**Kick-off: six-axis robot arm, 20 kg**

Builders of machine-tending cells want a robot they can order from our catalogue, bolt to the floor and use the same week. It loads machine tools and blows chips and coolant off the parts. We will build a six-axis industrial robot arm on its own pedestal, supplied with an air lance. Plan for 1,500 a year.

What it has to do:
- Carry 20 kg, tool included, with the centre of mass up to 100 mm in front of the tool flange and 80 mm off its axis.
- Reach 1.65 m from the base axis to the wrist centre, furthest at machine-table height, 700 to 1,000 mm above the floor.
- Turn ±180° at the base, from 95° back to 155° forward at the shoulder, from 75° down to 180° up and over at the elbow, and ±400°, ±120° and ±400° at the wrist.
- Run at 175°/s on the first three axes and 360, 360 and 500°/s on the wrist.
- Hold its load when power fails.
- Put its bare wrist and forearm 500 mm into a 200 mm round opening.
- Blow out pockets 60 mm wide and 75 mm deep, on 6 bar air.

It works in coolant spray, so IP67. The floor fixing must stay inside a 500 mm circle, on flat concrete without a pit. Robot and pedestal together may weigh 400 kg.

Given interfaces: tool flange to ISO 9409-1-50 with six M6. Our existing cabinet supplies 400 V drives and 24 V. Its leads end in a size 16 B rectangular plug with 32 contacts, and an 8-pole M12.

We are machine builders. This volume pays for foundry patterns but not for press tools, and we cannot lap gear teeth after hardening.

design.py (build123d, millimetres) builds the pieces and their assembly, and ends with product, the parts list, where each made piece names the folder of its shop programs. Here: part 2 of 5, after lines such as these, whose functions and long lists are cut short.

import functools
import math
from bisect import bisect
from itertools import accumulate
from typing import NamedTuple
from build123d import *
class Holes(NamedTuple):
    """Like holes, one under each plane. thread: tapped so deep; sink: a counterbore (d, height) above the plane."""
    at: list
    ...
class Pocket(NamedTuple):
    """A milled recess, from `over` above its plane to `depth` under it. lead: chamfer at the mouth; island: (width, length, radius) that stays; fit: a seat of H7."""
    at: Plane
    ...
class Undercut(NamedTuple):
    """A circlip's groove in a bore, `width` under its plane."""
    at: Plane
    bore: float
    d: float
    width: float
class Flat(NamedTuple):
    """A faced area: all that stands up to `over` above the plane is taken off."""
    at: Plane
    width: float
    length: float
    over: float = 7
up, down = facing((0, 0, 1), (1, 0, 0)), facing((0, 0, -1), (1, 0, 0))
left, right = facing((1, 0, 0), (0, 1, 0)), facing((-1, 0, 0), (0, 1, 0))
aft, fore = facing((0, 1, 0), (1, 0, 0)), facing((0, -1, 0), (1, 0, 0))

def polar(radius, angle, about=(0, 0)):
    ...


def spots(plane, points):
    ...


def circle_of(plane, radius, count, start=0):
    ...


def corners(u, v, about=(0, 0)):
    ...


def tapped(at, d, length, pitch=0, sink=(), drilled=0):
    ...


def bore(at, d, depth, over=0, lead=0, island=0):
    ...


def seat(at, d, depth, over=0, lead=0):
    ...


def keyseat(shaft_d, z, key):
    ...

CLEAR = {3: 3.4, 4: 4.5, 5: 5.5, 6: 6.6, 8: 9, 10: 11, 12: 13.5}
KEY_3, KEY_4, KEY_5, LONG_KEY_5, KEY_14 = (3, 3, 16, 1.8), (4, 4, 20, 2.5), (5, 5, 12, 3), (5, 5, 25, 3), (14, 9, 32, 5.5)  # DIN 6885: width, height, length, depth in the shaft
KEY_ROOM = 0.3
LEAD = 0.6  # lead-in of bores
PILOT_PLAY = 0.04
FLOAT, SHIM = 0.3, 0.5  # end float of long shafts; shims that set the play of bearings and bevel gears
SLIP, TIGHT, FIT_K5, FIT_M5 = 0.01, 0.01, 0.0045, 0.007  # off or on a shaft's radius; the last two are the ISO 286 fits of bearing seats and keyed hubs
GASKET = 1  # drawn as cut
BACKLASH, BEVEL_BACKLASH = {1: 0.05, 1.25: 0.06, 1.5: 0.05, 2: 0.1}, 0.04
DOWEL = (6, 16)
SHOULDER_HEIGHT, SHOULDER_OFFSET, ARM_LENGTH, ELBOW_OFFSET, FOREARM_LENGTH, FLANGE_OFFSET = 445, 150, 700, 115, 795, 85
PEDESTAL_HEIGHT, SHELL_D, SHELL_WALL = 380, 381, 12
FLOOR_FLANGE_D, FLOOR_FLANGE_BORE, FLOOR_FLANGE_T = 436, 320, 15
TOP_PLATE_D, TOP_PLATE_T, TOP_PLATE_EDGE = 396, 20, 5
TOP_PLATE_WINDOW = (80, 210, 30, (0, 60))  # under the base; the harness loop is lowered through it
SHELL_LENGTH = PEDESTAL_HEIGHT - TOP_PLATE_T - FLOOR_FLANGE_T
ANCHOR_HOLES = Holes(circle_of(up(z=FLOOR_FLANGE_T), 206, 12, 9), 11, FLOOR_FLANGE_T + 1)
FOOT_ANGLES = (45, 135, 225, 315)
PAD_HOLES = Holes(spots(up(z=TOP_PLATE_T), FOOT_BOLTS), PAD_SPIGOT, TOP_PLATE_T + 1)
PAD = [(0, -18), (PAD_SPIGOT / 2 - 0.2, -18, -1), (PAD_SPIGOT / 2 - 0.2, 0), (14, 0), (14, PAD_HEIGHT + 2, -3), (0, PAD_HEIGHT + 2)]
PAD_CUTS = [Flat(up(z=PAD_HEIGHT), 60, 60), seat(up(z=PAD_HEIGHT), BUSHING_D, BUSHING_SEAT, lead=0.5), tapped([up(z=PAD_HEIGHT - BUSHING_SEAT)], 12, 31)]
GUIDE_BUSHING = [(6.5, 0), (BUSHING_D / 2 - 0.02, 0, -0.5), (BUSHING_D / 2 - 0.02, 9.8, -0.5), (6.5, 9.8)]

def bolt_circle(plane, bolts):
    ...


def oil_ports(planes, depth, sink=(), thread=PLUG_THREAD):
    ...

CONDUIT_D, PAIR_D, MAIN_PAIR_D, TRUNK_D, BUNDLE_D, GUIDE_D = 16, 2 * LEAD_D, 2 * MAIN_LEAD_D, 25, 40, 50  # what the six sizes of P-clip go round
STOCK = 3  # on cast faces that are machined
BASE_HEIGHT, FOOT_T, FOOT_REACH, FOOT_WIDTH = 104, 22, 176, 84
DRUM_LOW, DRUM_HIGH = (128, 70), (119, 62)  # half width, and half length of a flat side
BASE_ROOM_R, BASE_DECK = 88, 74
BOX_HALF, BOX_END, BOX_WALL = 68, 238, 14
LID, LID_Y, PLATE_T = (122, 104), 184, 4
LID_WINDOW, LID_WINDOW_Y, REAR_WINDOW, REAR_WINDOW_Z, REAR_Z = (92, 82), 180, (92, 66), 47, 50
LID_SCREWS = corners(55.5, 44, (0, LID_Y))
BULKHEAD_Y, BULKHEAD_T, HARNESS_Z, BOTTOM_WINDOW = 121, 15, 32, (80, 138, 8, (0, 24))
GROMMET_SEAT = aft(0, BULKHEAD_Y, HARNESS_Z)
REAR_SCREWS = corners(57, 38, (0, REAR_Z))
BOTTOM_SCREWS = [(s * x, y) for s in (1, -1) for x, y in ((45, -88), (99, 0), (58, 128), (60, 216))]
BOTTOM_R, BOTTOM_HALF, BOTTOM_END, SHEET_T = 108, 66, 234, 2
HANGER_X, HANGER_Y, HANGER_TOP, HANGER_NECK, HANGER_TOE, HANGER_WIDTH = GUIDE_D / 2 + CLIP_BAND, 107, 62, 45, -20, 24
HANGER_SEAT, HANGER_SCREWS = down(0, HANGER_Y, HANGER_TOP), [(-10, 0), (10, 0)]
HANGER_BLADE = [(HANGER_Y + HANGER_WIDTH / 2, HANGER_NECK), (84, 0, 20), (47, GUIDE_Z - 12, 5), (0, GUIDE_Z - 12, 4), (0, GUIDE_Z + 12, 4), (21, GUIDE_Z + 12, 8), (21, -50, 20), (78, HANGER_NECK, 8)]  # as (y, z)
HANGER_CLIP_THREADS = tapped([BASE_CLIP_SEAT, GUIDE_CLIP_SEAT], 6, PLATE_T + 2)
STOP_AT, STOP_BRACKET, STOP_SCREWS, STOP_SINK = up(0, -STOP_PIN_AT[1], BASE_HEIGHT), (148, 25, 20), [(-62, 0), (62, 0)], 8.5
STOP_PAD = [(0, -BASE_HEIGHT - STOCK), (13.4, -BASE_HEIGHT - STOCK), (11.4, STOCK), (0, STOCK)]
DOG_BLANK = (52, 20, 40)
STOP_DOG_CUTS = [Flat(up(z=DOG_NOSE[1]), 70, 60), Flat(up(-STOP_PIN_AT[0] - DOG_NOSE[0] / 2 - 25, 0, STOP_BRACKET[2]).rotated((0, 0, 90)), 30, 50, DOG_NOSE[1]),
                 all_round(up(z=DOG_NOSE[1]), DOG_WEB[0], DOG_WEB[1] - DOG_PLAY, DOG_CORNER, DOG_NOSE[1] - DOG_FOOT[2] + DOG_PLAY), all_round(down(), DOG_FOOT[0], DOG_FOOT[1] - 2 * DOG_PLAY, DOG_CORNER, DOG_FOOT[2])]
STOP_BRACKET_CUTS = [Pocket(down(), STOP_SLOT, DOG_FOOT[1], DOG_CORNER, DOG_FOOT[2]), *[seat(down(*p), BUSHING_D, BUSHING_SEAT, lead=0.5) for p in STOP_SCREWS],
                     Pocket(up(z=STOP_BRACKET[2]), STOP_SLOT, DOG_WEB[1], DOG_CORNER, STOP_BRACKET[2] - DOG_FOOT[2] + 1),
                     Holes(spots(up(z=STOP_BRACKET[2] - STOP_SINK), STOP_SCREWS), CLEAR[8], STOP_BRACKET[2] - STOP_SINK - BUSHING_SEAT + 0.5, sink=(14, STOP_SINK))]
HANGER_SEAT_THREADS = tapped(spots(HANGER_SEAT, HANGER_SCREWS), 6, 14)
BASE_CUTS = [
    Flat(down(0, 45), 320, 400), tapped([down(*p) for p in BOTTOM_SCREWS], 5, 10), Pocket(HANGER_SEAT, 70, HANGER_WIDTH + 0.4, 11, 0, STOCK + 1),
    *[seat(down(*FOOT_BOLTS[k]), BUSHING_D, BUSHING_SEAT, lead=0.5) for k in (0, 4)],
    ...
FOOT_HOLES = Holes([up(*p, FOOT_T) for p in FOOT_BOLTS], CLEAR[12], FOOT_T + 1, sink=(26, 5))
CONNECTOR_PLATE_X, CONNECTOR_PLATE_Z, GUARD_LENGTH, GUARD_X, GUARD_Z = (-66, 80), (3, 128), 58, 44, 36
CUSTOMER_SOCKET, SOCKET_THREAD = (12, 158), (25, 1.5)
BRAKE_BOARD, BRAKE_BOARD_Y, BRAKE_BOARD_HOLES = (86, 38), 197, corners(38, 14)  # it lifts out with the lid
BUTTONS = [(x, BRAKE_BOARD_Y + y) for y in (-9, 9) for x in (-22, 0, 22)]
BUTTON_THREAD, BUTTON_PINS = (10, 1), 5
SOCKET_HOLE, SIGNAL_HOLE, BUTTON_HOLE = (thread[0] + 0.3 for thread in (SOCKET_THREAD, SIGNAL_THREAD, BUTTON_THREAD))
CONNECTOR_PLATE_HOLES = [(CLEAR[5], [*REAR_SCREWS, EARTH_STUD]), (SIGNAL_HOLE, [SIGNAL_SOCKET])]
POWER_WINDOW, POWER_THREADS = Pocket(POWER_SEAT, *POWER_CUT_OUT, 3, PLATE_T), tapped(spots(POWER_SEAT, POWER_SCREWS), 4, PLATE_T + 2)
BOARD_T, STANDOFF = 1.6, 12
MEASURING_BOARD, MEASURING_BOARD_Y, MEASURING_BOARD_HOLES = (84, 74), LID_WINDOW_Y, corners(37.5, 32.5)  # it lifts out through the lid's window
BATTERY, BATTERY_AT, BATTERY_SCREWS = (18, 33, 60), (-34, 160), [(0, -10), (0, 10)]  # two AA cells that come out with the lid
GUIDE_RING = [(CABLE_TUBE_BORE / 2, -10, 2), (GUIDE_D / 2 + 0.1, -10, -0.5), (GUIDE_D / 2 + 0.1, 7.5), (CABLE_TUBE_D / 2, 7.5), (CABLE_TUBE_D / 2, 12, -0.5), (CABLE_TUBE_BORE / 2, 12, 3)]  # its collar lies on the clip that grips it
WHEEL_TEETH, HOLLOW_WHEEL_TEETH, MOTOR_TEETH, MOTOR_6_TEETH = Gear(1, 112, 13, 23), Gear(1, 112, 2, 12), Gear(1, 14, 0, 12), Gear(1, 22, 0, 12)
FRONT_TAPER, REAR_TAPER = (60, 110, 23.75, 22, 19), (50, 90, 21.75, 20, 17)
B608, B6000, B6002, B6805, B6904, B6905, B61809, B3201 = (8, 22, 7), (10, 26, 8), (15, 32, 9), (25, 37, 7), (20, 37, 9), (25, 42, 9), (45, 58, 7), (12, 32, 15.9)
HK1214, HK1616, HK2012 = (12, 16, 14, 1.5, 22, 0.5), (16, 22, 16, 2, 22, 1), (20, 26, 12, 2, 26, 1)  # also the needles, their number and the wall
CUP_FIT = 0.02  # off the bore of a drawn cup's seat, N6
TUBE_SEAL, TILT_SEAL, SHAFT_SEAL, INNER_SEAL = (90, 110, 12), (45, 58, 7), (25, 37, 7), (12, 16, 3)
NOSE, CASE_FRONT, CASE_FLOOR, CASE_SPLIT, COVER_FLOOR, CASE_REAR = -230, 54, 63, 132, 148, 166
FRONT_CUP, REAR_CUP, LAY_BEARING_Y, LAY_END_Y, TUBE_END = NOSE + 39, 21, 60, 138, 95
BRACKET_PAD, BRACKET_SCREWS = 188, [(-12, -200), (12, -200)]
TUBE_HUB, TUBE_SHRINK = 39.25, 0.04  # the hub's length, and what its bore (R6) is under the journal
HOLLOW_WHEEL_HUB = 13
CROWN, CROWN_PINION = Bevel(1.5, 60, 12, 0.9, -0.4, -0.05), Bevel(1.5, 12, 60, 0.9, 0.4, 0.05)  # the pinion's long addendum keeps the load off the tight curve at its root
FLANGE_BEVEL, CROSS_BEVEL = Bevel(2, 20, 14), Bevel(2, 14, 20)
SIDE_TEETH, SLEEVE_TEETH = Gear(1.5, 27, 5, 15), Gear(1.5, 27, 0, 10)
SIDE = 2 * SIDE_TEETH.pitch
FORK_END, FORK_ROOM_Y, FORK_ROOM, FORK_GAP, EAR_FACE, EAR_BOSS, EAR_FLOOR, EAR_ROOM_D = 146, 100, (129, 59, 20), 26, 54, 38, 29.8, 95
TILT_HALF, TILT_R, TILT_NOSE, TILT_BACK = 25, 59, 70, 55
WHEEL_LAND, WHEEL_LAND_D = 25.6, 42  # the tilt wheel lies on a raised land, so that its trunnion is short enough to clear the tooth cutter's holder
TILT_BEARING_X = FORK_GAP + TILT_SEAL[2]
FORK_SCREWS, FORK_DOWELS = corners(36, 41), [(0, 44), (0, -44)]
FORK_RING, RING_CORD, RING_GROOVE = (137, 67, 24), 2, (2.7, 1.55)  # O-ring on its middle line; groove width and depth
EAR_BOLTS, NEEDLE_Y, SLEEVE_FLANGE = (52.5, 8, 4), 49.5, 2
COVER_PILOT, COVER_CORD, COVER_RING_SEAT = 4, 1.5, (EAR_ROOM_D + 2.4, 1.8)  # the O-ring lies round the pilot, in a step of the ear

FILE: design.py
# One straight bore through both ears takes seals and bearings; their snap rings lie on the bosses
TILT_BORE, FAR_LEAD_IN = seat(right(-EAR_BOSS), B61809[1], 2 * EAR_BOSS + 1, lead=0.5), seat(left(EAR_BOSS), B61809[1], EAR_BOSS - FORK_GAP + 4, lead=0.5)
RETAINERS = tapped(spots(aft(0, FORK_ROOM_Y), corners(SIDE, 20.5)), 5, 10.5)
FORK_PLUGS = [down(0, 122, -53), up(0, 122, 53)]
OILWAYS = Holes(spots(aft(0, FORK_ROOM_Y), corners(32.5, 26)), 6, 66)  # from the gear room to each ear, one below for the oil and one above for the air
FORK_CUTS = [
    Flat(aft(0, FORK_END), 160, 124), Pocket(aft(0, FORK_END), *FORK_ROOM, FORK_END - FORK_ROOM_Y), Holes([aft(s * SIDE, FORK_ROOM_Y) for s in (1, -1)], HK1616[1] - CUP_FIT, 59, ream=True),
    *[seat(aft(s * SIDE, FORK_ROOM_Y), B3201[1], B3201[2] + SLEEVE_FLANGE, lead=0.4) for s in (1, -1)], Holes([aft(0, FORK_ROOM_Y)], 20, 22),
    tapped(spots(aft(0, FORK_END), FORK_SCREWS), 8, 18), Holes(spots(aft(0, FORK_END), FORK_DOWELS), DOWEL[0], 8.5, ream=True),
    Pocket(aft(0, FORK_END), FORK_RING[0] + RING_GROOVE[0], FORK_RING[1] + RING_GROOVE[0], FORK_RING[2] + RING_GROOVE[0] / 2, RING_GROOVE[1],
           island=(FORK_RING[0] - RING_GROOVE[0], FORK_RING[1] - RING_GROOVE[0], FORK_RING[2] - RING_GROOVE[0] / 2)),
    *[cut for side in (left(), right()) for cut in (
        bore(side.offset(EAR_FACE), 116, 0, 12), seat(side.offset(EAR_FACE), EAR_ROOM_D, EAR_FACE - EAR_BOSS), bore(side.offset(EAR_FACE), *COVER_RING_SEAT, lead=0.4),
        bore(side.offset(EAR_BOSS), EAR_ROOM_D - 1, EAR_BOSS - EAR_FLOOR, island=65), tapped(bolt_circle(side.offset(EAR_FACE), EAR_BOLTS), 4, 8))],
    *[oil_ports([plane], 26, (16, 5)) for plane in FORK_PLUGS], tapped([down(s * 20, 108, -52) for s in (1, -1)], 6, 10, sink=(13, 5))]  # two accessory holes
TILT_DISC = [(0, -TILT_HALF - 2), (TILT_R - 1, -TILT_HALF - 2, 6), (TILT_R, 0), (TILT_R - 1, TILT_HALF + 2, 6), (0, TILT_HALF + 2)]
TILT_SNOUT = [(-20, 51), (-48, 30, 25), (-TILT_NOSE - STOCK, 28, 5), (-TILT_NOSE - STOCK, -28, 5), (-48, -30, 25), (-20, -51)]  # as (y, z)
TILT_WHEEL_SCREWS, TILT_WHEEL_DOWELS, SLEEVE_BOLTS, SLEEVE_PILOT = corners(9.5, 14), [(0, 16), (0, -16)], (19, 4, 4), 31
FLANGE_BEARING_Y = (-60, 28)
# Both seats are bored from the rear, and a DIN 472 circlip backs each outer ring
FLANGE_SEATS = [seat(aft(0, TILT_BACK), B6905[1], TILT_BACK - 7, lead=LEAD), seat(aft(0, TILT_BACK), B6904[1], TILT_BACK + TILT_NOSE + 1)]
FLANGE_GROOVES = [Undercut(fore(0, FLANGE_BEARING_Y[0] + B6904[2]), B6904[1], 39, 1.6), Undercut(aft(0, FLANGE_BEARING_Y[1]), B6905[1], 44.5, 1.85)]
NOSE_SCREWS = tapped([up(x, -61, 28) for x in (-16, 16)], 4, 7.5, sink=(9, 3))  # they close the holes for the calibration gauge
TILT_PLUGS = [down(0, y, -46) for y in (-18, 18)]  # the bevel pair and bearings of axis 6 have a fill of their own; the plugs lie sunk, to pass the fork's throat
TILT_CUTS = [
    Flat(left(WHEEL_LAND, -8), 146, 130), bore(left(WHEEL_LAND), 164, WHEEL_LAND - TILT_HALF, island=WHEEL_LAND_D),
    tapped(spots(left(WHEEL_LAND), TILT_WHEEL_SCREWS), 5, 9.5), Holes(spots(left(WHEEL_LAND), TILT_WHEEL_DOWELS), DOWEL[0], 8, ream=True),
    Flat(right(-TILT_HALF, -8), 146, 130), seat(right(-TILT_HALF), SLEEVE_PILOT, 22, lead=0.5), tapped(bolt_circle(right(-TILT_HALF), SLEEVE_BOLTS), 4, 8.5),
    Flat(fore(0, -TILT_NOSE), 70, 70), Flat(aft(0, TILT_BACK), 60, 60), NOSE_SCREWS, oil_ports(TILT_PLUGS, 30, (16, 14)),
    Pocket(up(0, 24, 53), 36, 70, 17, 0, 8)]  # the recess for the rating plate
SEAL_LEAD_IN = bore(fore(0, -TILT_NOSE), B6904[1], 5, lead=LEAD)
CROWN_TOE, FLANGE_TOE, CROSS_TOE, CROWN_BACK, CROWN_WEB = 33.5, 9, 13, 14, 8.5
CROWN_RUN, BEVEL_RUN, HEEL_RUN = 0.7, 0.55, 1.04  # where the tooth gaps begin and end, as a share of the cone distance
CROWN_TIP = CROWN.heel(CROWN.top)
CROWN_FACE = CROWN_TOE * CROWN_TIP[1] / CROWN_TIP[0]
CROWN_RIM = [(CROWN_TOE, CROWN_FACE), CROWN_TIP, (CROWN_TIP[0], CROWN_BACK, -1)]
TRUNNION_R, TRUNNION_COLLAR, TRUNNION_END = B61809[0] / 2 + FIT_M5, 24.5, TILT_BEARING_X + B61809[2] + SHIM
TILT_WHEEL = [(0, WHEEL_LAND - SIDE), (TRUNNION_R, WHEEL_LAND - SIDE, -2), (TRUNNION_R, TRUNNION_END - SIDE), (TRUNNION_COLLAR, TRUNNION_END - SIDE), (TRUNNION_COLLAR, CROWN_FACE), *CROWN_RIM, (0, CROWN_BACK)]
TILT_WHEEL_SINK = 6.5
TILT_WHEEL_CUTS = [bore(down(z=CROWN_FACE), 2 * CROWN_TOE, CROWN_WEB - CROWN_FACE, island=2 * TRUNNION_COLLAR + 1), Holes(spots(down(z=WHEEL_LAND - SIDE), TILT_WHEEL_DOWELS), DOWEL[0], 8.5, ream=True),
                   Holes(spots(up(z=CROWN_BACK - TILT_WHEEL_SINK), TILT_WHEEL_SCREWS), CLEAR[5], 24, sink=(9.5, TILT_WHEEL_SINK))]
SLEEVE_FROM, SLEEVE_FLOOR, SLEEVE_TO, CROSS_WASHER, ROLL_WHEEL_BORE = 22, 40, 43, (20.2, 30, 1), 17
ROLL_HUB = SLEEVE_FLOOR + CROSS_WASHER[2] + 0.05
ROLL_WHEEL = [(ROLL_WHEEL_BORE / 2, ROLL_HUB - SIDE, -0.3), (15, ROLL_HUB - SIDE, -0.3), (15, CROWN_FACE), *CROWN_RIM, (ROLL_WHEEL_BORE / 2, CROWN_BACK)]
ROLL_WHEEL_CUTS = [bore(down(z=CROWN_FACE), 2 * CROWN_TOE, CROWN_WEB - CROWN_FACE, island=CROSS_WASHER[1])]
CUP_SEAT_R = (HK2012[1] - CUP_FIT) / 2
TRUNNION = [(CUP_SEAT_R, SLEEVE_FROM, -0.4), (SLEEVE_PILOT / 2 - 0.02, SLEEVE_FROM, -0.5), (SLEEVE_PILOT / 2 - 0.02, TILT_HALF), (TRUNNION_R, TILT_HALF, -0.6), (TRUNNION_R, TRUNNION_END), (TRUNNION_COLLAR, TRUNNION_END),
            (TRUNNION_COLLAR, SLEEVE_TO, -0.4), (15.5, SLEEVE_TO), (15.5, SLEEVE_FLOOR), (CUP_SEAT_R, SLEEVE_FLOOR)]
TRUNNION_HOLES = Holes(bolt_circle(up(z=SLEEVE_TO), SLEEVE_BOLTS), CLEAR[4], SLEEVE_TO - TILT_HALF + 1)


def bevel_head(gear, toe):
    """Profile of a small bevel gear, from its flat toe over the tip to the root at its heel."""
    tip = gear.heel(gear.top)
    return [(tip[0] * toe / tip[1], toe), tip, gear.heel(gear.root - 0.2)]


SIDE_GEAR_LENGTH, SIDE_BEARING_Y = 36, FORK_ROOM_Y - B3201[2]
SIDE_END = FORK_ROOM_Y + SIDE_GEAR_LENGTH
PINION_TOE, PINION_R, PINION_BACK = bevel_head(CROWN_PINION, CROWN_TOE)[0], 10.6, 45.3  # the heel is turned down to pass the needle bearing's seat
PINION_TIP = (PINION_R, PINION_R * PINION_TOE[1] / PINION_TOE[0])
SIDE_SEAT_R = (B3201[0] + TIGHT) / 2  # the lower half of m5, for both bearing and gear
SIDE_SHAFT = [(0, CROWN_TOE), PINION_TOE, PINION_TIP, (PINION_R, PINION_BACK), (HK1616[0] / 2, PINION_BACK), (HK1616[0] / 2, SIDE_BEARING_Y - SHIM, -0.5), (SIDE_SEAT_R, SIDE_BEARING_Y - SHIM),
              (SIDE_SEAT_R, SIDE_END - 0.5, -0.5), (0, SIDE_END - 0.5)]
SIDE_SHAFT_NECK, SIDE_KEYSEAT, SIDE_SHAFT_THREAD = (7, PINION_BACK, NEEDLE_Y), keyseat(B3201[0], 111, KEY_4), tapped([up(z=SIDE_END - 0.5)], 5, 10)
# The sleeve lets the ball bearing's outer ring drive the needle cup home, close behind the pinion
CUP_SLEEVE = [(9.5, NEEDLE_Y + HK1616[2]), (HK1616[1] / 2 - 0.05, NEEDLE_Y + HK1616[2], -0.2), (HK1616[1] / 2 - 0.05, SIDE_BEARING_Y - SLEEVE_FLANGE),
              (B3201[1] / 2 - 0.1, SIDE_BEARING_Y - SLEEVE_FLANGE, -0.3), (B3201[1] / 2 - 0.1, SIDE_BEARING_Y), (9.5, SIDE_BEARING_Y)]


def side_gear_profile(bore_d, hub):
    return [(bore_d / 2, 0, -0.3), (hub / 2, 0, -0.4), (hub / 2, SIDE_TEETH.start, 1), (SIDE_TEETH.tip, SIDE_TEETH.start, -0.4), (SIDE_TEETH.tip, SIDE_TEETH.end, -0.4), (hub / 2, SIDE_TEETH.end, 1),
            (hub / 2, SIDE_GEAR_LENGTH, -0.4), (bore_d / 2, SIDE_GEAR_LENGTH, -0.3)]


SIDE_GEAR, INNER_GEAR = side_gear_profile(B3201[0], 21), side_gear_profile(10, 17)
SLEEVE_GEAR_LENGTH = 25
SLEEVE_GEAR = [(12.5, 0), (SLEEVE_TEETH.tip, 0, -0.4), (SLEEVE_TEETH.tip, SLEEVE_TEETH.end, -0.4), (17.5, SLEEVE_TEETH.end), (17.5, SLEEVE_GEAR_LENGTH, -1.5), (12.5, SLEEVE_GEAR_LENGTH, -0.3)]
# The cross shaft runs on needles in the trunnion and in a ball bearing in the cover, which takes the thrust of both its gears
CROSS_BEARING_X = SIDE + CROWN_BACK + SHIM
CROSS_END = CROSS_BEARING_X + B6002[2]
CROSS_HEAD, FLANGE_HEAD = bevel_head(CROSS_BEVEL, CROSS_TOE), bevel_head(FLANGE_BEVEL, FLANGE_TOE)
CROSS_SEATS = HK2012[0] / 2, ROLL_WHEEL_BORE / 2 + TIGHT, B6002[0] / 2 + FIT_K5
CROSS_SHAFT = [(0, CROSS_TOE), *CROSS_HEAD, (CROSS_SEATS[0], CROSS_HEAD[-1][1]), (CROSS_SEATS[0], ROLL_HUB - FLOAT, -0.3), (CROSS_SEATS[1], ROLL_HUB - FLOAT), (CROSS_SEATS[1], CROSS_BEARING_X),
               (CROSS_SEATS[2], CROSS_BEARING_X), (CROSS_SEATS[2], CROSS_END - 0.5, -0.5), (0, CROSS_END - 0.5)]
CROSS_KEYSEAT, CROSS_THREAD = keyseat(ROLL_WHEEL_BORE, 47.8, KEY_5), tapped([up(z=CROSS_END - 0.5)], 6, 10)  # the thread takes the bolt that draws wheel and bearing on
FLANGE_GEAR_BORE, FLANGE_GEAR_R, FLANGE_GEAR_END = 15, B6905[1] / 2 - 0.5, FLANGE_BEARING_Y[1] + B6905[2]
FLANGE_GEAR = [(FLANGE_GEAR_BORE / 2, FLANGE_TOE), FLANGE_HEAD[0], (FLANGE_GEAR_R, FLANGE_GEAR_R * FLANGE_TOE / FLANGE_HEAD[0][0]), (FLANGE_GEAR_R, 13.3), FLANGE_HEAD[-1], (15, 17), (15, FLANGE_BEARING_Y[1] - SHIM),
               (B6905[0] / 2 + FIT_K5, FLANGE_BEARING_Y[1] - SHIM), (B6905[0] / 2 + FIT_K5, FLANGE_GEAR_END - 0.3, -0.5), (FLANGE_GEAR_BORE / 2, FLANGE_GEAR_END - 0.3)]
# Tool flange to ISO 9409-1-50: pilot 63 h8, recess 31.5 H8, six M6 on a 50 circle, dowel 6 H7
FLANGE_D, FLANGE_RECESS, FLANGE_BOLTS, FLANGE_WASHER = 63, (31.5, 7), (25, 6, 6), (6.4, 30, 3)
FLANGE_SHAFT = [(0, 1 - FLANGE_GEAR_END), (FLANGE_GEAR_BORE / 2 + FIT_M5, 1 - FLANGE_GEAR_END, -0.6), (FLANGE_GEAR_BORE / 2 + FIT_M5, SHIM - FLANGE_TOE), (9.5, SHIM - FLANGE_TOE), (9.5, 50), (10 + FIT_K5, 50, -0.3), (10 + FIT_K5, 60),
                (12.5, 60, -0.5), (12.5, 73), (FLANGE_D / 2, 73, -1),
                (FLANGE_D / 2, FLANGE_OFFSET, -0.5), (FLANGE_RECESS[0] / 2, FLANGE_OFFSET, -0.5), (FLANGE_RECESS[0] / 2, FLANGE_OFFSET - FLANGE_RECESS[1]), (0, FLANGE_OFFSET - FLANGE_RECESS[1])]
FLANGE_KEYSEAT, FLANGE_END_THREAD = keyseat(FLANGE_GEAR_BORE, -22, LONG_KEY_5), tapped([down(z=1 - FLANGE_GEAR_END)], 6, 10)
FLANGE_HOLES = [tapped(bolt_circle(up(z=FLANGE_OFFSET), FLANGE_BOLTS), 6, 14.5), Holes([up(FLANGE_BOLTS[0], 0, FLANGE_OFFSET)], DOWEL[0], 8, ream=True)]
WRIST_COVER_R, COVER_SEAT, COVER_SHIM = 57, CROSS_END + SHIM - EAR_FACE, (26, 31.9, SHIM)
WRIST_COVER = [(0, COVER_SEAT), (B6002[1] / 2, COVER_SEAT), (B6002[1] / 2, 1.5, -0.5), (46, 1.5), (46, -COVER_PILOT), ((EAR_ROOM_D - PILOT_PLAY) / 2, -COVER_PILOT, -0.3), ((EAR_ROOM_D - PILOT_PLAY) / 2, 0),
               (WRIST_COVER_R, 0), (WRIST_COVER_R, 4.5, 3), (26, 13, 90), (0, 13)]
WRIST_COVER_HOLES = Holes(bolt_circle(up(z=3.5), EAR_BOLTS), CLEAR[4], 3.6, sink=(10, 5))

# Forearm and its shafts, with z rearward from the wrist's face
FOREARM_ZERO = FORK_END - FOREARM_LENGTH
WRIST_FLANGE_T, COLLAR_END, FRONT_CONE, REAR_CONE, FOREARM_END = 20, NOSE - 2 - FOREARM_ZERO, FRONT_CUP - FRONT_TAPER[2] - FOREARM_ZERO, REAR_CUP + REAR_TAPER[2] - FOREARM_ZERO, TUBE_END - FOREARM_ZERO
REAR_SHOULDER = REAR_CONE - REAR_TAPER[3] - SHIM  # the ring nut clamps wheel, rear cone and a shim against it, and the shim sets the bearings' preload
FOREARM_SKIN = [(0, 5), (46, 5), (46, 110, 200), (55, 380, 30), (61, 398, 12), (61, COLLAR_END + STOCK), (48, COLLAR_END + 4), (48, FRONT_CONE + STOCK), (33, FRONT_CONE + 4), (33, 470), (32, 480), (32, REAR_SHOULDER + STOCK), (28, REAR_SHOULDER + 9), (28, FOREARM_END + STOCK), (0, FOREARM_END + 4)]
FOREARM_BORE, FLANGE_BACK_R = 32, 47
FOREARM_ROOM = [(0, -40), (FOREARM_BORE / 2, -39), (FOREARM_BORE / 2, 22), (39, 40, 10), (39, 110, 200), (48, 385, 15), (20, 422, 15), (20, 650), (FOREARM_BORE / 2, REAR_SHOULDER),
                (FOREARM_BORE / 2, FOREARM_END + 39), (0, FOREARM_END + 40)]
JOURNAL = [(63, COLLAR_END), (TUBE_SEAL[0] / 2, COLLAR_END), (TUBE_SEAL[0] / 2, FRONT_CONE - 2.5, -1), (37, FRONT_CONE - 2.5), (37, FRONT_CONE), (FRONT_TAPER[0] / 2 + SLIP, FRONT_CONE), (FRONT_TAPER[0] / 2 + SLIP, 458), (29, 461),
           (29, REAR_SHOULDER), (REAR_TAPER[0] / 2, REAR_SHOULDER), (REAR_TAPER[0] / 2, FOREARM_END, -1), (0, FOREARM_END)]
RING_NUT_Z, RING_NUT = REAR_CONE + TUBE_HUB, (50, 70, 11, 1.5)  # KM10: thread, outside, width, pitch
FOREARM_RELIEF, FOREARM_KEYSEAT = (23.8, RING_NUT_Z - 3, RING_NUT_Z + 1), keyseat(REAR_TAPER[0], REAR_CONE + 17.5, KEY_14)
SEAL_DEPTH = 2  # a lip seal outside each bearing keeps the oil of gear case and wrist out of the tube
BEARING_DEPTH = SEAL_DEPTH + SHAFT_SEAL[2] + 0.5
SHAFT_SHOULDER = BEARING_DEPTH + B6805[2]
FOREARM_SEATS = [seat(end, B6805[1], SHAFT_SHOULDER + FLOAT, lead=0.5) for end in (down(), up(z=FOREARM_END))]
FOREARM_HOLES = [Holes(spots(down(), FORK_SCREWS), CLEAR[8], WRIST_FLANGE_T + 1), Holes(spots(down(), FORK_DOWELS), DOWEL[0], 9)]
OUTER_FROM, OUTER_TO, OUTER_D, OUTER_BORE = -SLEEVE_GEAR_LENGTH, FOREARM_END + HOLLOW_WHEEL_HUB + 3, 28, 14
NEEDLE_SEAT, OUTER_SEAT_R = INNER_SEAL[2] + HK1214[2] + 1, B6805[0] / 2 + FIT_M5
OUTER_SHAFT = [(8, OUTER_FROM, -0.3), (OUTER_SEAT_R, OUTER_FROM, -0.5), (OUTER_SEAT_R, SHAFT_SHOULDER), (OUTER_D / 2, SHAFT_SHOULDER), (OUTER_D / 2, FOREARM_END - SHAFT_SHOULDER), (OUTER_SEAT_R, FOREARM_END - SHAFT_SHOULDER),
               (OUTER_SEAT_R, OUTER_TO, -0.5), (8, OUTER_TO, -0.3),
               (8, OUTER_TO - NEEDLE_SEAT), (OUTER_BORE / 2, OUTER_TO - NEEDLE_SEAT), (OUTER_BORE / 2, OUTER_FROM + NEEDLE_SEAT), (8, OUTER_FROM + NEEDLE_SEAT)]
OUTER_KEYSEATS = [keyseat(25, z, KEY_5) for z in (OUTER_FROM + 17, FOREARM_END + HOLLOW_WHEEL_HUB / 2)]
OUTER_GROOVES = [(11.95, z, z + 1.3) for z in (0, FOREARM_END - 1.3, FOREARM_END + HOLLOW_WHEEL_HUB)]  # DIN 471 grooves
THRUST_WASHER, WIDE_THRUST_WASHER = (12.2, 20, 1), (12.2, 28, 1)  # the wide one also keeps the sleeve gear on
INNER_FRONT, INNER_REAR = OUTER_FROM - THRUST_WASHER[2] - FLOAT, OUTER_TO + THRUST_WASHER[2] + FLOAT
INNER_FROM, INNER_TO = INNER_FRONT - SIDE_GEAR_LENGTH, INNER_REAR + WHEEL_TEETH.end
INNER_SHAFT = [(0, INNER_FROM + 0.5), (5 + FIT_M5, INNER_FROM + 0.5, -0.5), (5 + FIT_M5, INNER_FRONT), (6, INNER_FRONT, -0.3), (6, INNER_REAR, -0.3), (5 + FIT_M5, INNER_REAR), (5 + FIT_M5, INNER_TO - 0.5, -0.5), (0, INNER_TO - 0.5)]
INNER_KEYSEATS = [keyseat(10, z, KEY_3) for z in (INNER_FRONT - 12, INNER_REAR + 10)]
INNER_THREADS = [tapped([down(z=INNER_FROM + 0.5)], 5, 10), tapped([up(z=INNER_TO - 0.5)], 5, 10)]

# Valve bracket on the elbow: its upright as (x, z)
BRACKET_T, BRACKET_Y, BRACKET_FRONT = 4, -172, -222
BRACKET_UPRIGHT = [(-28, BRACKET_PAD + 2 * BRACKET_T), (78, BRACKET_PAD + 2 * BRACKET_T), (78, 274, 5), (-28, 274, 5), (-28, 226, 3), (14, 226, 4), (14, 210, 4), (-28, 210, 3)]
VALVE_BLOCK, VALVE_BLOCK_AT, VALVE_BLOCK_SCREWS = (60, 62, 40), (46, 240), [(-22, 24), (22, -24)]
HOLDER, HOLDER_AT, HOLDER_SCREWS = (40, 42, 28), (-8, 250), [(0, 15), (0, -15)]
VALVE_BLOCK_SEAT, HOLDER_SEAT = spots(fore(y=BRACKET_Y), [VALVE_BLOCK_AT, HOLDER_AT])
BRACKET_THREADS = tapped(spots(VALVE_BLOCK_SEAT, VALVE_BLOCK_SCREWS) + spots(HOLDER_SEAT, HOLDER_SCREWS), 4, BRACKET_T + 2)
BLOCK_GRIP = 21
GLANDS, GLAND_LENGTH = [(7, 8), (21, 8), (-21, -8), (-7, -8)], 8

# Air lance, with z outward from the tool flange
ADAPTER_T, TOOL_BOLTS, TOOL_DISC, TOOL_BODY_END, LANCE_END, NOZZLE_Z, AIR_BORE = 14, (35.5, 4, 6), 32, 86, 201, 189, 6
ADAPTER = [(0, -5), (FLANGE_RECESS[0] / 2 - 0.02, -5, -0.6), (FLANGE_RECESS[0] / 2 - 0.02, 0), (41, 0, -1), (41, ADAPTER_T, -0.5), (10 - 0.02, ADAPTER_T), (10 - 0.02, ADAPTER_T + 3, -0.5), (0, ADAPTER_T + 3)]
ADAPTER_HOLES = [Holes(bolt_circle(up(z=6), FLANGE_BOLTS), CLEAR[6], 7, sink=(11, 8)), tapped(circle_of(up(z=ADAPTER_T), TOOL_BOLTS[0], 3, 60), 6, 16.5), Holes([up(FLANGE_BOLTS[0], 0, ADAPTER_T)], DOWEL[0], 15, ream=True)]
TOOL_BODY = [(0, ADAPTER_T + 4), (10, ADAPTER_T + 4), (10, ADAPTER_T, -0.5), (42.5, ADAPTER_T, -1), (42.5, TOOL_DISC, -2), (29.5, TOOL_DISC), (29.5, 46, -1.5), (25, 46), (25, TOOL_BODY_END, -2), (0, TOOL_BODY_END)]
TOOL_NECK = (21, 46, 51)
VALVE_FACE, VALVE_PORT_Z, TOOL_VALVE = 22, 58, (30, 68, 28)
VALVE_SCREWS = [(-8, 20), (8, 8)]
LANCE_THREAD = tapped([up(z=TOOL_BODY_END)], 16, 20, 1.5, drilled=33)
TOOL_BODY_CUTS = [Holes(circle_of(up(z=TOOL_DISC - 7), TOOL_BOLTS[0], 3, 60), CLEAR[6], 12, sink=(11, 7)), Pocket(left(VALVE_FACE, 0, 72), 44, 48, 5, 0, 4),
                  Holes([left(VALVE_FACE, 0, VALVE_PORT_Z)], AIR_BORE, 18), tapped(spots(left(VALVE_FACE, 0, VALVE_PORT_Z), VALVE_SCREWS), 4, 9)]
LANCE = [(0, TOOL_BODY_END - 16), (8, TOOL_BODY_END - 16, -1.2), (8, TOOL_BODY_END), (23, TOOL_BODY_END, -1.5), (23, 112), (12.5, 136), (12.5, LANCE_END, -1.5), (0, LANCE_END)]
LANCE_RELIEF, LANCE_BORE = (6.8, TOOL_BODY_END - 3, TOOL_BODY_END), Holes([down(z=TOOL_BODY_END - 16)], 10.5, 122)
NOZZLE_SEATS = [left(11, 0, NOZZLE_Z), right(-11, 0, NOZZLE_Z)]
NOZZLE_HOLES = [tapped([plane], 8, 10, 1, (14, 3)) for plane in NOZZLE_SEATS]


# Features

ON_PLANE, UNDER_PLANE = (Align.CENTER, Align.CENTER, Align.MIN), (Align.CENTER, Align.CENTER, Align.MAX)
ROWS_UP, ROWS_AFT = Plane((0, 0, 0), (0, 0, 1), (1, 0, 0)), Plane((0, 0, 0), (0, 1, 0), (0, 0, 1))


def corner_runs(points):
    """Each corner of a closed outline as one point, two for a chamfer or three for a radius."""
    runs = []
    for before, here, after in zip([points[-1], *points[:-1]], points, [*points[1:], points[0]]):
        corner, size = Vector(*here[:2]), here[2] if len(here) > 2 else 0
        back, on = (Vector(*before[:2]) - corner).normalized(), (Vector(*after[:2]) - corner).normalized()
        if size > 0:
            half = math.radians(back.get_angle(on)) / 2
            leg = size / math.tan(half)
            runs.append([corner + back * leg, corner + (back + on).normalized() * (size / math.sin(half) - size), corner + on * leg])
        else:
            runs.append([corner - back * size, corner - on * size] if size else [corner])
    return runs


def outline(points):
    runs, edges = corner_runs(points), []
    for run, following in zip(runs, [*runs[1:], runs[0]]):
        if len(run) > 1:
            edges.append(Edge.make_three_point_arc(*run) if len(run) == 3 else Edge.make_line(*run))
        if (following[0] - run[-1]).length > 1e-6:
            edges.append(Edge.make_line(run[-1], following[0]))
    face = Face(Wire(edges))
    return face if face.normal_at().Z > 0 else -face


def oblong(width, length, radius, about=(0, 0)):
    return [(*p, radius) for p in corners(width / 2, length / 2, about)]


def inset(points, by):
    """The outline with every side moved inward."""
    pairs = list(zip(points, [*points[1:], points[0]]))
    hand = math.copysign(1, sum(a[0] * b[1] - b[0] * a[1] for a, b in pairs))
    normals = [Vector(a[1] - b[1], b[0] - a[0]).normalized() * hand for a, b in pairs]
    moves = [(m + n) * (by / (1 + m.dot(n))) for m, n in zip([normals[-1], *normals], normals)]
    return [(p[0] + move.X, p[1] + move.Y, *p[2:]) for p, move in zip(points, moves)]


def drafted(plane, low, height, high=None, draft=2, edge=0):
    """A block that rises from the outline `low` to `high`, or with draft; edge rounds its top."""
    high = high or inset(low, abs(height) * math.tan(math.radians(draft)))
    with BuildPart(mode=Mode.PRIVATE) as block:
        loft([outline(low), Pos(0, 0, height) * outline(high)], ruled=True)
        if edge:
            fillet(block.edges().group_by(Axis.Z)[-1 if height > 0 else 0], edge)
    return plane * block.part


def turned(profile, plane=Plane.XY):
    return plane * Solid.revolve(Plane.XZ * outline(profile), 360, Axis.Z)


def tube(bore_d, outside, start, end):
    return turned([(bore_d / 2, start), (outside / 2, start), (outside / 2, end), (bore_d / 2, end)])


def groove(radius, start, end):
    add(tube(2 * radius, 2 * radius + 8, start, end), mode=Mode.SUBTRACT)


def drill_size(holes):
    """Diameter and depth of the drill: under size and deeper for a reamer, the core size for a tap."""
    return (round(holes.d - 0.2, 1), holes.depth + 1) if holes.ream else (round(holes.d - holes.pitch + 0.001, 1), holes.depth)

def machine(*cuts):
    """Cuts holes, pockets and flats into the part that is being built."""
    for cut in cuts:
        if isinstance(cut, Holes):
            d, depth = drill_size(cut)
            full = cut.thread or (cut.depth if cut.ream else 0)
            wall = [(0, -depth - d / 2 / math.tan(math.radians(cut.point / 2))), (d / 2, -depth), *([(d / 2, -full), (cut.d / 2, -full)] if full else [])]
            mouth = [(cut.d / 2, 0), (cut.sink[0] / 2, 0), (cut.sink[0] / 2, cut.sink[1]), (0, cut.sink[1])] if cut.sink else [(cut.d / 2, 0.2), (0, 0.2)]
            add([turned(wall + mouth, plane) for plane in cut.at], mode=Mode.SUBTRACT)
        elif isinstance(cut, Undercut):
            add(cut.at * tube(cut.bore - 1, cut.d, -cut.width, 0), mode=Mode.SUBTRACT)
        elif isinstance(cut, Flat):
            extrude(cut.at * outline(corners(cut.width / 2, cut.length / 2)), cut.over, mode=Mode.SUBTRACT)
        elif cut.width == cut.length == 2 * cut.radius:
            r, inner = cut.radius, cut.island[2] if cut.island else 0
            mouth = [(r, -cut.lead), (r + cut.lead, 0)] if cut.lead else [(r, cut.over)]
            add(turned([(inner, -cut.depth), (r, -cut.depth), *mouth, (inner, cut.over)], cut.at), mode=Mode.SUBTRACT)
        else:
            floor = outline(oblong(cut.width, cut.length, cut.radius))
            floor = Face(floor.outer_wire(), [outline(oblong(*cut.island)).outer_wire()]) if cut.island else floor
            extrude(cut.at.offset(-cut.depth) * floor, cut.depth + cut.over, dir=cut.at.z_dir, mode=Mode.SUBTRACT)


def keyway_reach(shaft_d, key):
    return shaft_d / 2 + key[1] - key[3] + KEY_ROOM


def keyway(shaft_d, key):
    Box(keyway_reach(shaft_d, key), key[0], 200, align=(Align.MIN, Align.CENTER, Align.CENTER), mode=Mode.SUBTRACT)


def gap_angle(radius, module, teeth, shift, backlash):
    """Half the angle between two 20 degree involute teeth at that radius."""
    pitch, pressure = module * teeth / 2, math.radians(20)
    here = math.acos(min(pitch * math.cos(pressure) / radius, 1))
    return (math.pi * module / 2 - 2 * shift * module * math.tan(pressure) + backlash) / (2 * pitch) + math.tan(here) - here - math.tan(pressure) + pressure


def spur_teeth(gear):
    root, past = gear.tip - 2.25 * gear.module, gear.tip + 0.35 * gear.module
    foot = max(root, gear.pitch * math.cos(math.radians(20)))
    flank = lambda r, side: Vector(*polar(r, side * math.degrees(gap_angle(r, gear.module, gear.teeth, gear.shift, BACKLASH[gear.module]))))
    edges = [Edge.make_three_point_arc(flank(foot, s), flank((foot + past) / 2, s), flank(past, s)) for s in (1, -1)]
    edges += [Edge.make_line(flank(r, 1), flank(r, -1)) for r in (root, past)] + [Edge.make_line(flank(root, s), flank(foot, s)) for s in (1, -1) if foot > root]
    gap = Solid.extrude(Pos(0, 0, gear.start - 1) * Face(Wire(edges)), (0, 0, gear.end - gear.start + 2))
    with PolarLocations(0, gear.teeth, 180 / gear.teeth):
        add(gap, mode=Mode.SUBTRACT)


def bevel_flank(gear, height):
    """A point on the flank of the gap that lies along x, at the heel, so many modules above the pitch cone."""
    teeth = gear.teeth / math.cos(gear.cone)
    radius = gear.module * (teeth / 2 + height)
    angle = gap_angle(radius, gear.module, teeth, gear.shift, BEVEL_BACKLASH - gear.thicker * gear.module)
    x, z = gear.heel(radius * math.cos(angle) / gear.module - teeth / 2)
    return Vector(x, radius * math.sin(angle), z)


def bevel_teeth(gear, toe):
    flank = [bevel_flank(gear, height) for height in (gear.root, gear.root + 0.4, gear.shift + 0.2, gear.top + 0.3)]
    other = [Vector(p.X, -p.Y, p.Z) for p in flank]

    def gap(size):
        a, b = [p * size for p in flank], [p * size for p in other]
        return Wire([Edge.make_line(b[0], a[0]), Edge.make_line(a[0], a[1]), Edge.make_three_point_arc(*a[1:]), Edge.make_line(a[3], b[3]), Edge.make_three_point_arc(*b[:0:-1]), Edge.make_line(b[1], b[0])])

    with PolarLocations(0, gear.teeth, 180 / gear.teeth):
        add(Solid.make_loft([gap(toe), gap(HEEL_RUN)], True), mode=Mode.SUBTRACT)


def plate(shape, thickness, *holes, window=None):
    """A flat piece from an outline or a diameter; each entry of holes is a diameter and its places."""
    with BuildPart() as flat:
        with BuildSketch():
            for edge, mode in ((shape, Mode.ADD), (window, Mode.SUBTRACT)):
                if isinstance(edge, list):
                    add(outline(edge), mode=mode)
                elif edge:
                    Circle(edge / 2, mode=mode)
            for d, places in holes:
                with Locations(*places):
                    Circle(d / 2, mode=Mode.SUBTRACT)
        extrude(amount=thickness)
    return flat.part


# Sculpted bodies

def section(x, y0, y1, z0, z1, n, mid, slope, side):
    """The outline across X at x: y0 to y1 wide at height mid, z0 to z1 high. n: 2 an ellipse, 3 full, 6 nearly square; (above, below) if they differ. Both halves lean in from mid by slope, the draft."""
    y, half, edges = (y0 + y1) / 2, (y1 - y0) / 2, []
    for high, power in zip((z1 - mid, z0 - mid), n if isinstance(n, tuple) else (n, n)):
        if abs(high) < 1e-6:
            edges.append(Edge.make_line((x, y1, mid), (x, y0, mid)))
            continue
        lean = min(slope * abs(high), 0.6 * half)
        turns = [k * math.pi / 400 for k in range(401)]
        rise = [abs(math.sin(t)) ** (2 / power) if 0 < k < 400 else 0 for k, t in enumerate(turns)]
        fine = [Vector(x, y + (half - lean * r) * math.copysign(abs(math.cos(t)) ** (2 / power), math.cos(t)), mid + high * r) for t, r in zip(turns, rise)]
        run = [0, *accumulate((b - a).length for a, b in zip(fine, fine[1:]))]
        spots = [(bisect(run, s := run[-1] * k / 12) - 1, s) for k in range(1, 12)]
        points = [fine[0], *(fine[i] + (fine[i + 1] - fine[i]) * ((s - run[i]) / (run[i + 1] - run[i])) for i, s in spots), fine[-1]]
        ways = [Vector(0, -lean, way * high).normalized() * (run[-1] / 12) for way in (1, -1)]
        edges.append(Edge.make_spline(points, ways, parameters=list(range(13)), scale=False))
    return Wire([edges[side < 0], Edge.make_line((x, y0, mid), (x, y1, mid))] if side else edges)


def rounded(s, depth, how):
    """Rows that close the end s over depth: a "dome", a barrel about "y" or "z" (which narrows at its tip, for draft), or "flat" with an edge of that radius."""
    x, y0, y1, z0, z1, n, mid = s
    y, out = (y0 + y1) / 2, []
    for f in (0.12, 0.2, 0.3, 0.4, 0.5, 0.6, 0.7, 0.8, 0.87, 0.93, 0.97, 0.99, 1):
        fy, fz = {"dome": (f, f), "y": (1, f), "z": (f, 1 - (1 - f) ** 4 * 1.3), "flat": (1, 1)}[how]
        edge = abs(depth) * (1 - f) * (how == "flat")
        out.append((x + depth * (1 - math.sqrt(1 - f * f)), y + (y0 - y) * fy + edge, y + (y1 - y) * fy - edge, mid + (z0 - mid) * fz + edge, mid + (z1 - mid) * fz - edge, n, mid))
    return out


def even(rows):
    """Rows at even steps, on curves that pass through the given ones and never overshoot them: a loft through uneven sections bulges."""
    flat = [(*r[:5], *(r[5] if isinstance(r[5], tuple) else (r[5], r[5])), r[6]) for r in rows]
    steps = [math.hypot(b[0] - a[0], max(abs(v - u) for u, v in zip(a[1:5], b[1:5]))) for a, b in zip(flat, flat[1:])]
    rates = [[(v - u) / h for u, v in zip(a, b)] for a, b, h in zip(flat, flat[1:], steps)]
    slopes = [rates[0], *([2 * p * q / (p + q) if p * q > 0 else 0 for p, q in zip(a, b)] for a, b in zip(rates, rates[1:])), rates[-1]]
    out, count = [], min(max(round(sum(steps) / 15), 20), 40)
    for i in range(count):
        s, k = i * sum(steps) / (count - 1), 0
        while k < len(steps) - 1 and s > steps[k]:
            s, k = s - steps[k], k + 1
        t, h = s / steps[k], steps[k]
        r = [(1 + 2 * t) * (1 - t) ** 2 * a + t * (1 - t) ** 2 * h * p + t * t * (3 - 2 * t) * b + t * t * (t - 1) * h * q for a, b, p, q in zip(flat[k], flat[k + 1], slopes[k], slopes[k + 1])]
        out.append((*r[:5], (r[5], r[6]), r[7]))
    return out


def laid(rows, wall, start, end, past):
    rows = [(*r[:5], r[5] if len(r) > 5 else 2.5, r[6] if len(r) > 6 else (r[3] + r[4]) / 2) for r in rows]
    if wall:
        slope = lambda k, i: (rows[min(k + 1, len(rows) - 1)][i] - rows[max(k - 1, 0)][i]) / (rows[min(k + 1, len(rows) - 1)][0] - rows[max(k - 1, 0)][0])
        rows = [(r[0], *(r[i] + wall * math.hypot(1, slope(k, i)) * (1 if i % 2 else -1) for i in range(1, 5)), *r[5:]) for k, r in enumerate(rows)]
    for way, how in ((1, start), (-1, end)):
        first, rest = (rows[0], rows[1:]) if way > 0 else (rows[-1], rows[-2::-1])
        first = (first[0] + way * (wall if how else -past * bool(wall)), *first[1:])
        rows = ((rounded(first, way * max(how[0] - wall, 1), how[1]) if how else [first]) + rest)[::way]
    return even(rows)


def body(rows, wall=0.0, start=None, end=None, side=0, past=1.0, draft=1.5, at=Plane.XY):
    """A smooth solid along X through rows (x, y0, y1, z0, z1, n, mid); n and mid may be left off; mid = z0 (a flat bottom) is for solid bodies with square or dome ends only.
    start, end: (depth, "dome", "y", "z" or "flat") closes that end inside the first or last x, round or with an edge radius, and the next row lies further in than depth; None cuts it square and leaves it open.
    With wall: the room inside, which runs past an open end. side: 1 or -1 gives only what lies above or below mid; a room then reaches 1 past it, so that a half shell is the one less the other. at: where X, Y and Z lie."""
    rows = [(*r[:6], r[6] - side * bool(wall)) for r in laid(rows, wall, start, end, past)]
    near = [(rows[max(k - 1, 0)], rows[min(k + 1, len(rows) - 1)]) for k in range(len(rows))]
    steep = [min(math.hypot(1, max(abs(b[1] - a[1]), abs(b[2] - a[2])) / (b[0] - a[0])), 4) for a, b in near]
    return Solid.make_loft([at * section(*r, math.tan(math.radians(draft)) * s, side) for r, s in zip(rows, steep)])


# Pedestal

def make_floor_flange():
    with BuildPart() as flange:
        add(plate(FLOOR_FLANGE_D, FLOOR_FLANGE_T, window=FLOOR_FLANGE_BORE))
        machine(ANCHOR_HOLES)
    return flange.part


def make_pedestal_shell():
    with BuildPart() as shell:
        Cylinder(SHELL_D / 2, SHELL_LENGTH, align=ON_PLANE)
        Hole(SHELL_D / 2 - SHELL_WALL)
    return shell.part


def make_top_plate():
    with BuildPart() as top:
        add(plate(TOP_PLATE_D, TOP_PLATE_T, window=oblong(*TOP_PLATE_WINDOW)))
        fillet(top.faces().sort_by(Axis.Z)[-1].outer_wire().edges(), TOP_PLATE_EDGE)
        machine(PAD_HOLES)
    return top.part


def make_pad():
    with BuildPart() as pad:
        add(turned(PAD))
        machine(*PAD_CUTS)
    return pad.part


def make_guide_bushing():
    with BuildPart() as bushing:
        add(turned(GUIDE_BUSHING))
    return bushing.part


# Base

def drum_outline(half, flat):
    return [(*polar(side * flat, a + 90, polar(half, a)), 30) for a in (0, 90, 180, 270) for side in (-1, 1)]


def keyhole(radius, half, end, corner):
    """The outline of a round room with a square tail to the rear."""
    return [(-radius, -radius, radius - 6), (radius, -radius, radius - 6), (radius, 0.45 * radius, radius / 2), (half, radius, 20), (half, end, corner), (-half, end, corner), (-half, radius, 20), (-radius, 0.45 * radius, radius / 2)]


@functools.cache
def base_skin():
    floor, height = up(z=-STOCK), BASE_HEIGHT + 2 * STOCK
    with BuildPart() as skin:
        add(drafted(floor, drum_outline(*DRUM_LOW), height, drum_outline(*DRUM_HIGH), edge=8))
        add(drafted(floor, oblong(2 * BOX_HALF + 2, 150, 10, (0, BOX_END - 70)), height, draft=1.5))
        add([drafted(floor, oblong(20, 20, 6, (side * BOX_HALF, 124)), height - 8, oblong(14, 14, 6, (side * (BOX_HALF - 4), 116))) for side in (1, -1)])  # fills the clefts beside the rear feet
        with PolarLocations(0, 4, FOOT_ANGLES[0]):
            add(drafted(floor, oblong(100, FOOT_WIDTH, 28, (FOOT_REACH - 50, 0)), FOOT_T + STOCK + 2.5, edge=4))
            add(drafted(up(z=FOOT_T - 6), oblong(70, 80, 6, (116, 0)), BASE_HEIGHT - FOOT_T + 4, oblong(54, 77, 6, (108, 0)), edge=4))
            add(drafted(up(z=FOOT_T + 2), oblong(100, 63, 14, (167, 0)), 100, oblong(100, 67, 14, (160, 0))), mode=Mode.SUBTRACT)
        add([turned(STOP_PAD, plane) for plane in spots(STOP_AT, STOP_SCREWS)])
        add(drafted(down(z=BASE_HEIGHT + 10), oblong(66, 80, 16, (0, 145)), 78, oblong(48, 80, 12, (0, 148)), edge=5), mode=Mode.SUBTRACT)
    return skin.part


def base_rooms():
    """The hollow of the base with its three windows, each run on into a core print."""
    boss = drafted(HANGER_SEAT.offset(-15), oblong(44, 40, 6, (0, -1)), 15 + STOCK, edge=2)
    wall = drafted(up(z=BASE_DECK + 1), corners(BOX_HALF, BULKHEAD_T / 2 + 0.75, (0, BULKHEAD_Y + BULKHEAD_T / 2)), -BASE_DECK - 1 - STOCK, draft=1)
    bulkhead = wall - turned([(0, -2), (BUNDLE_D / 2, -2), (BUNDLE_D / 2, BULKHEAD_T + 2), (0, BULKHEAD_T + 2)], GROMMET_SEAT)
    return [drafted(up(z=-30), keyhole(BASE_ROOM_R + 1, BOX_HALF - BOX_WALL + 1, BOX_END - BOX_WALL + 1, 12), BASE_DECK + 30, draft=1.5, edge=6) - boss - bulkhead,
            drafted(up(z=40), oblong(98, 84, 10, (0, LID_WINDOW_Y - 1)), 50, draft=1, edge=4),
            drafted(down(z=BASE_HEIGHT + 30), oblong(*LID_WINDOW, 8, (0, -LID_WINDOW_Y)), 60, draft=-1),
            turned([(0, 50), (81, 50), (79, BASE_HEIGHT + 30), (0, BASE_HEIGHT + 30)]),
            drafted(aft(0, BOX_END - 25, REAR_WINDOW_Z), oblong(*REAR_WINDOW, 8), 40, draft=1)]


def make_base():
    with BuildPart() as base:
        add(base_skin())
        add(base_rooms(), mode=Mode.SUBTRACT)
        machine(*BASE_CUTS, FOOT_HOLES, HANGER_SEAT_THREADS)
    return base.part


def bottom_outline():
    return keyhole(BOTTOM_R, BOTTOM_HALF, BOTTOM_END, 8)


def moved(points, dx, dy):
    return [(x + dx, y + dy) for x, y in points]


def make_bottom_cover():
    return plate(bottom_outline(), SHEET_T, (CLEAR[5], BOTTOM_SCREWS), (CLEAR[3], moved(MEASURING_BOARD_HOLES, 0, MEASURING_BOARD_Y)), window=oblong(*BOTTOM_WINDOW))


def make_bottom_gasket():
    half, front, rear = BOX_HALF - BOX_WALL, BULKHEAD_Y + BULKHEAD_T, BOX_END - BOX_WALL
    with BuildPart() as gasket:
        add(plate(bottom_outline(), GASKET, (CLEAR[5], BOTTOM_SCREWS), window=keyhole(BASE_ROOM_R, half, BULKHEAD_Y, 12)))
        extrude(outline(oblong(2 * half, rear - front, 12, (0, (front + rear) / 2))), GASKET, mode=Mode.SUBTRACT)
    return gasket.part


def make_lid():
    return plate(oblong(*LID, 8, (0, LID_Y)), PLATE_T, (CLEAR[5], LID_SCREWS), (CLEAR[3], moved(BRAKE_BOARD_HOLES, 0, BRAKE_BOARD_Y) + moved(BATTERY_SCREWS, *BATTERY_AT)),
                 (BUTTON_HOLE, BUTTONS), (SOCKET_HOLE, [CUSTOMER_SOCKET]))


def make_lid_gasket():
    return plate(oblong(*LID, 8, (0, LID_Y)), GASKET, (CLEAR[5], LID_SCREWS), window=oblong(*LID_WINDOW, 8, (0, LID_WINDOW_Y)))


def make_connector_plate():
    """Drawn in place on the base: the plate, and a guard that is folded forward along the left side."""
    (x0, x1), (z0, z1), y = CONNECTOR_PLATE_X, CONNECTOR_PLATE_Z, BOX_END + GASKET
    with BuildPart() as sheet:
        with BuildSketch(up(z=z0)):
            add(outline([(x0, y), (x1 - PLATE_T, y, PLATE_T), (x1 - PLATE_T, y - GUARD_LENGTH), (x1, y - GUARD_LENGTH), (x1, y + PLATE_T, 2 * PLATE_T), (x0, y + PLATE_T)]))
        extrude(amount=z1 - z0)
        with Locations((-x0, y, GUARD_Z)):
            Box(40, 200, 100, align=(Align.MIN, Align.CENTER, Align.MAX), mode=Mode.SUBTRACT)
        with Locations((GUARD_X, y, BASE_HEIGHT)):
            Box(200, 40, 100, align=(Align.MAX, Align.CENTER, Align.MIN), mode=Mode.SUBTRACT)
        machine(*[Holes([aft(x, y + PLATE_T, z) for x, z in places], d, PLATE_T) for d, places in CONNECTOR_PLATE_HOLES], POWER_WINDOW, POWER_THREADS)
    return sheet.part


def make_connector_gasket():
    return plate(oblong(126, 88, 6, (0, REAR_Z)), GASKET, (CLEAR[5], REAR_SCREWS), window=oblong(*REAR_WINDOW, 8, (0, REAR_WINDOW_Z)))


def make_loop_hanger():
    """Drawn in place on the base: a foot that is folded over the harness, and a blade beside the loop."""
    back, under = HANGER_X + PLATE_T, HANGER_TOP - PLATE_T
    with BuildPart() as hanger:
        with BuildSketch(fore(y=HANGER_Y)):
            add(outline([(HANGER_TOE, HANGER_TOP), (back, HANGER_TOP, 2 * PLATE_T), (back, HANGER_NECK), (HANGER_X, HANGER_NECK), (HANGER_X, under, PLATE_T), (HANGER_TOE, under)]))
        extrude(amount=HANGER_WIDTH / 2, both=True)
        with BuildSketch(left(HANGER_X)):
            add(outline(HANGER_BLADE))
        extrude(amount=PLATE_T)
        machine(Holes(spots(HANGER_SEAT.offset(PLATE_T), HANGER_SCREWS), CLEAR[6], PLATE_T + 1), HANGER_CLIP_THREADS)
    return hanger.part


def make_guide_ring():
    with BuildPart() as ring:
        add(turned(GUIDE_RING))
    return ring.part


def make_stop_bracket():
    with BuildPart() as bracket:
        Box(*STOP_BRACKET, align=ON_PLANE)
        machine(*STOP_BRACKET_CUTS)
    return bracket.part


def make_stop_dog():
    with BuildPart() as dog:
        Box(*DOG_BLANK, align=ON_PLANE)
        machine(*STOP_DOG_CUTS)
    return dog.part


def make_measuring_board():
    return plate(oblong(*MEASURING_BOARD, 0), BOARD_T, (3.2, MEASURING_BOARD_HOLES))


def make_brake_board():
    return plate(oblong(*BRAKE_BOARD, 0), BOARD_T, (3.2, BRAKE_BOARD_HOLES), (1.2, [p for side in (1, -1) for p in moved(BUTTONS, side * BUTTON_PINS / 2, -BRAKE_BOARD_Y)]))
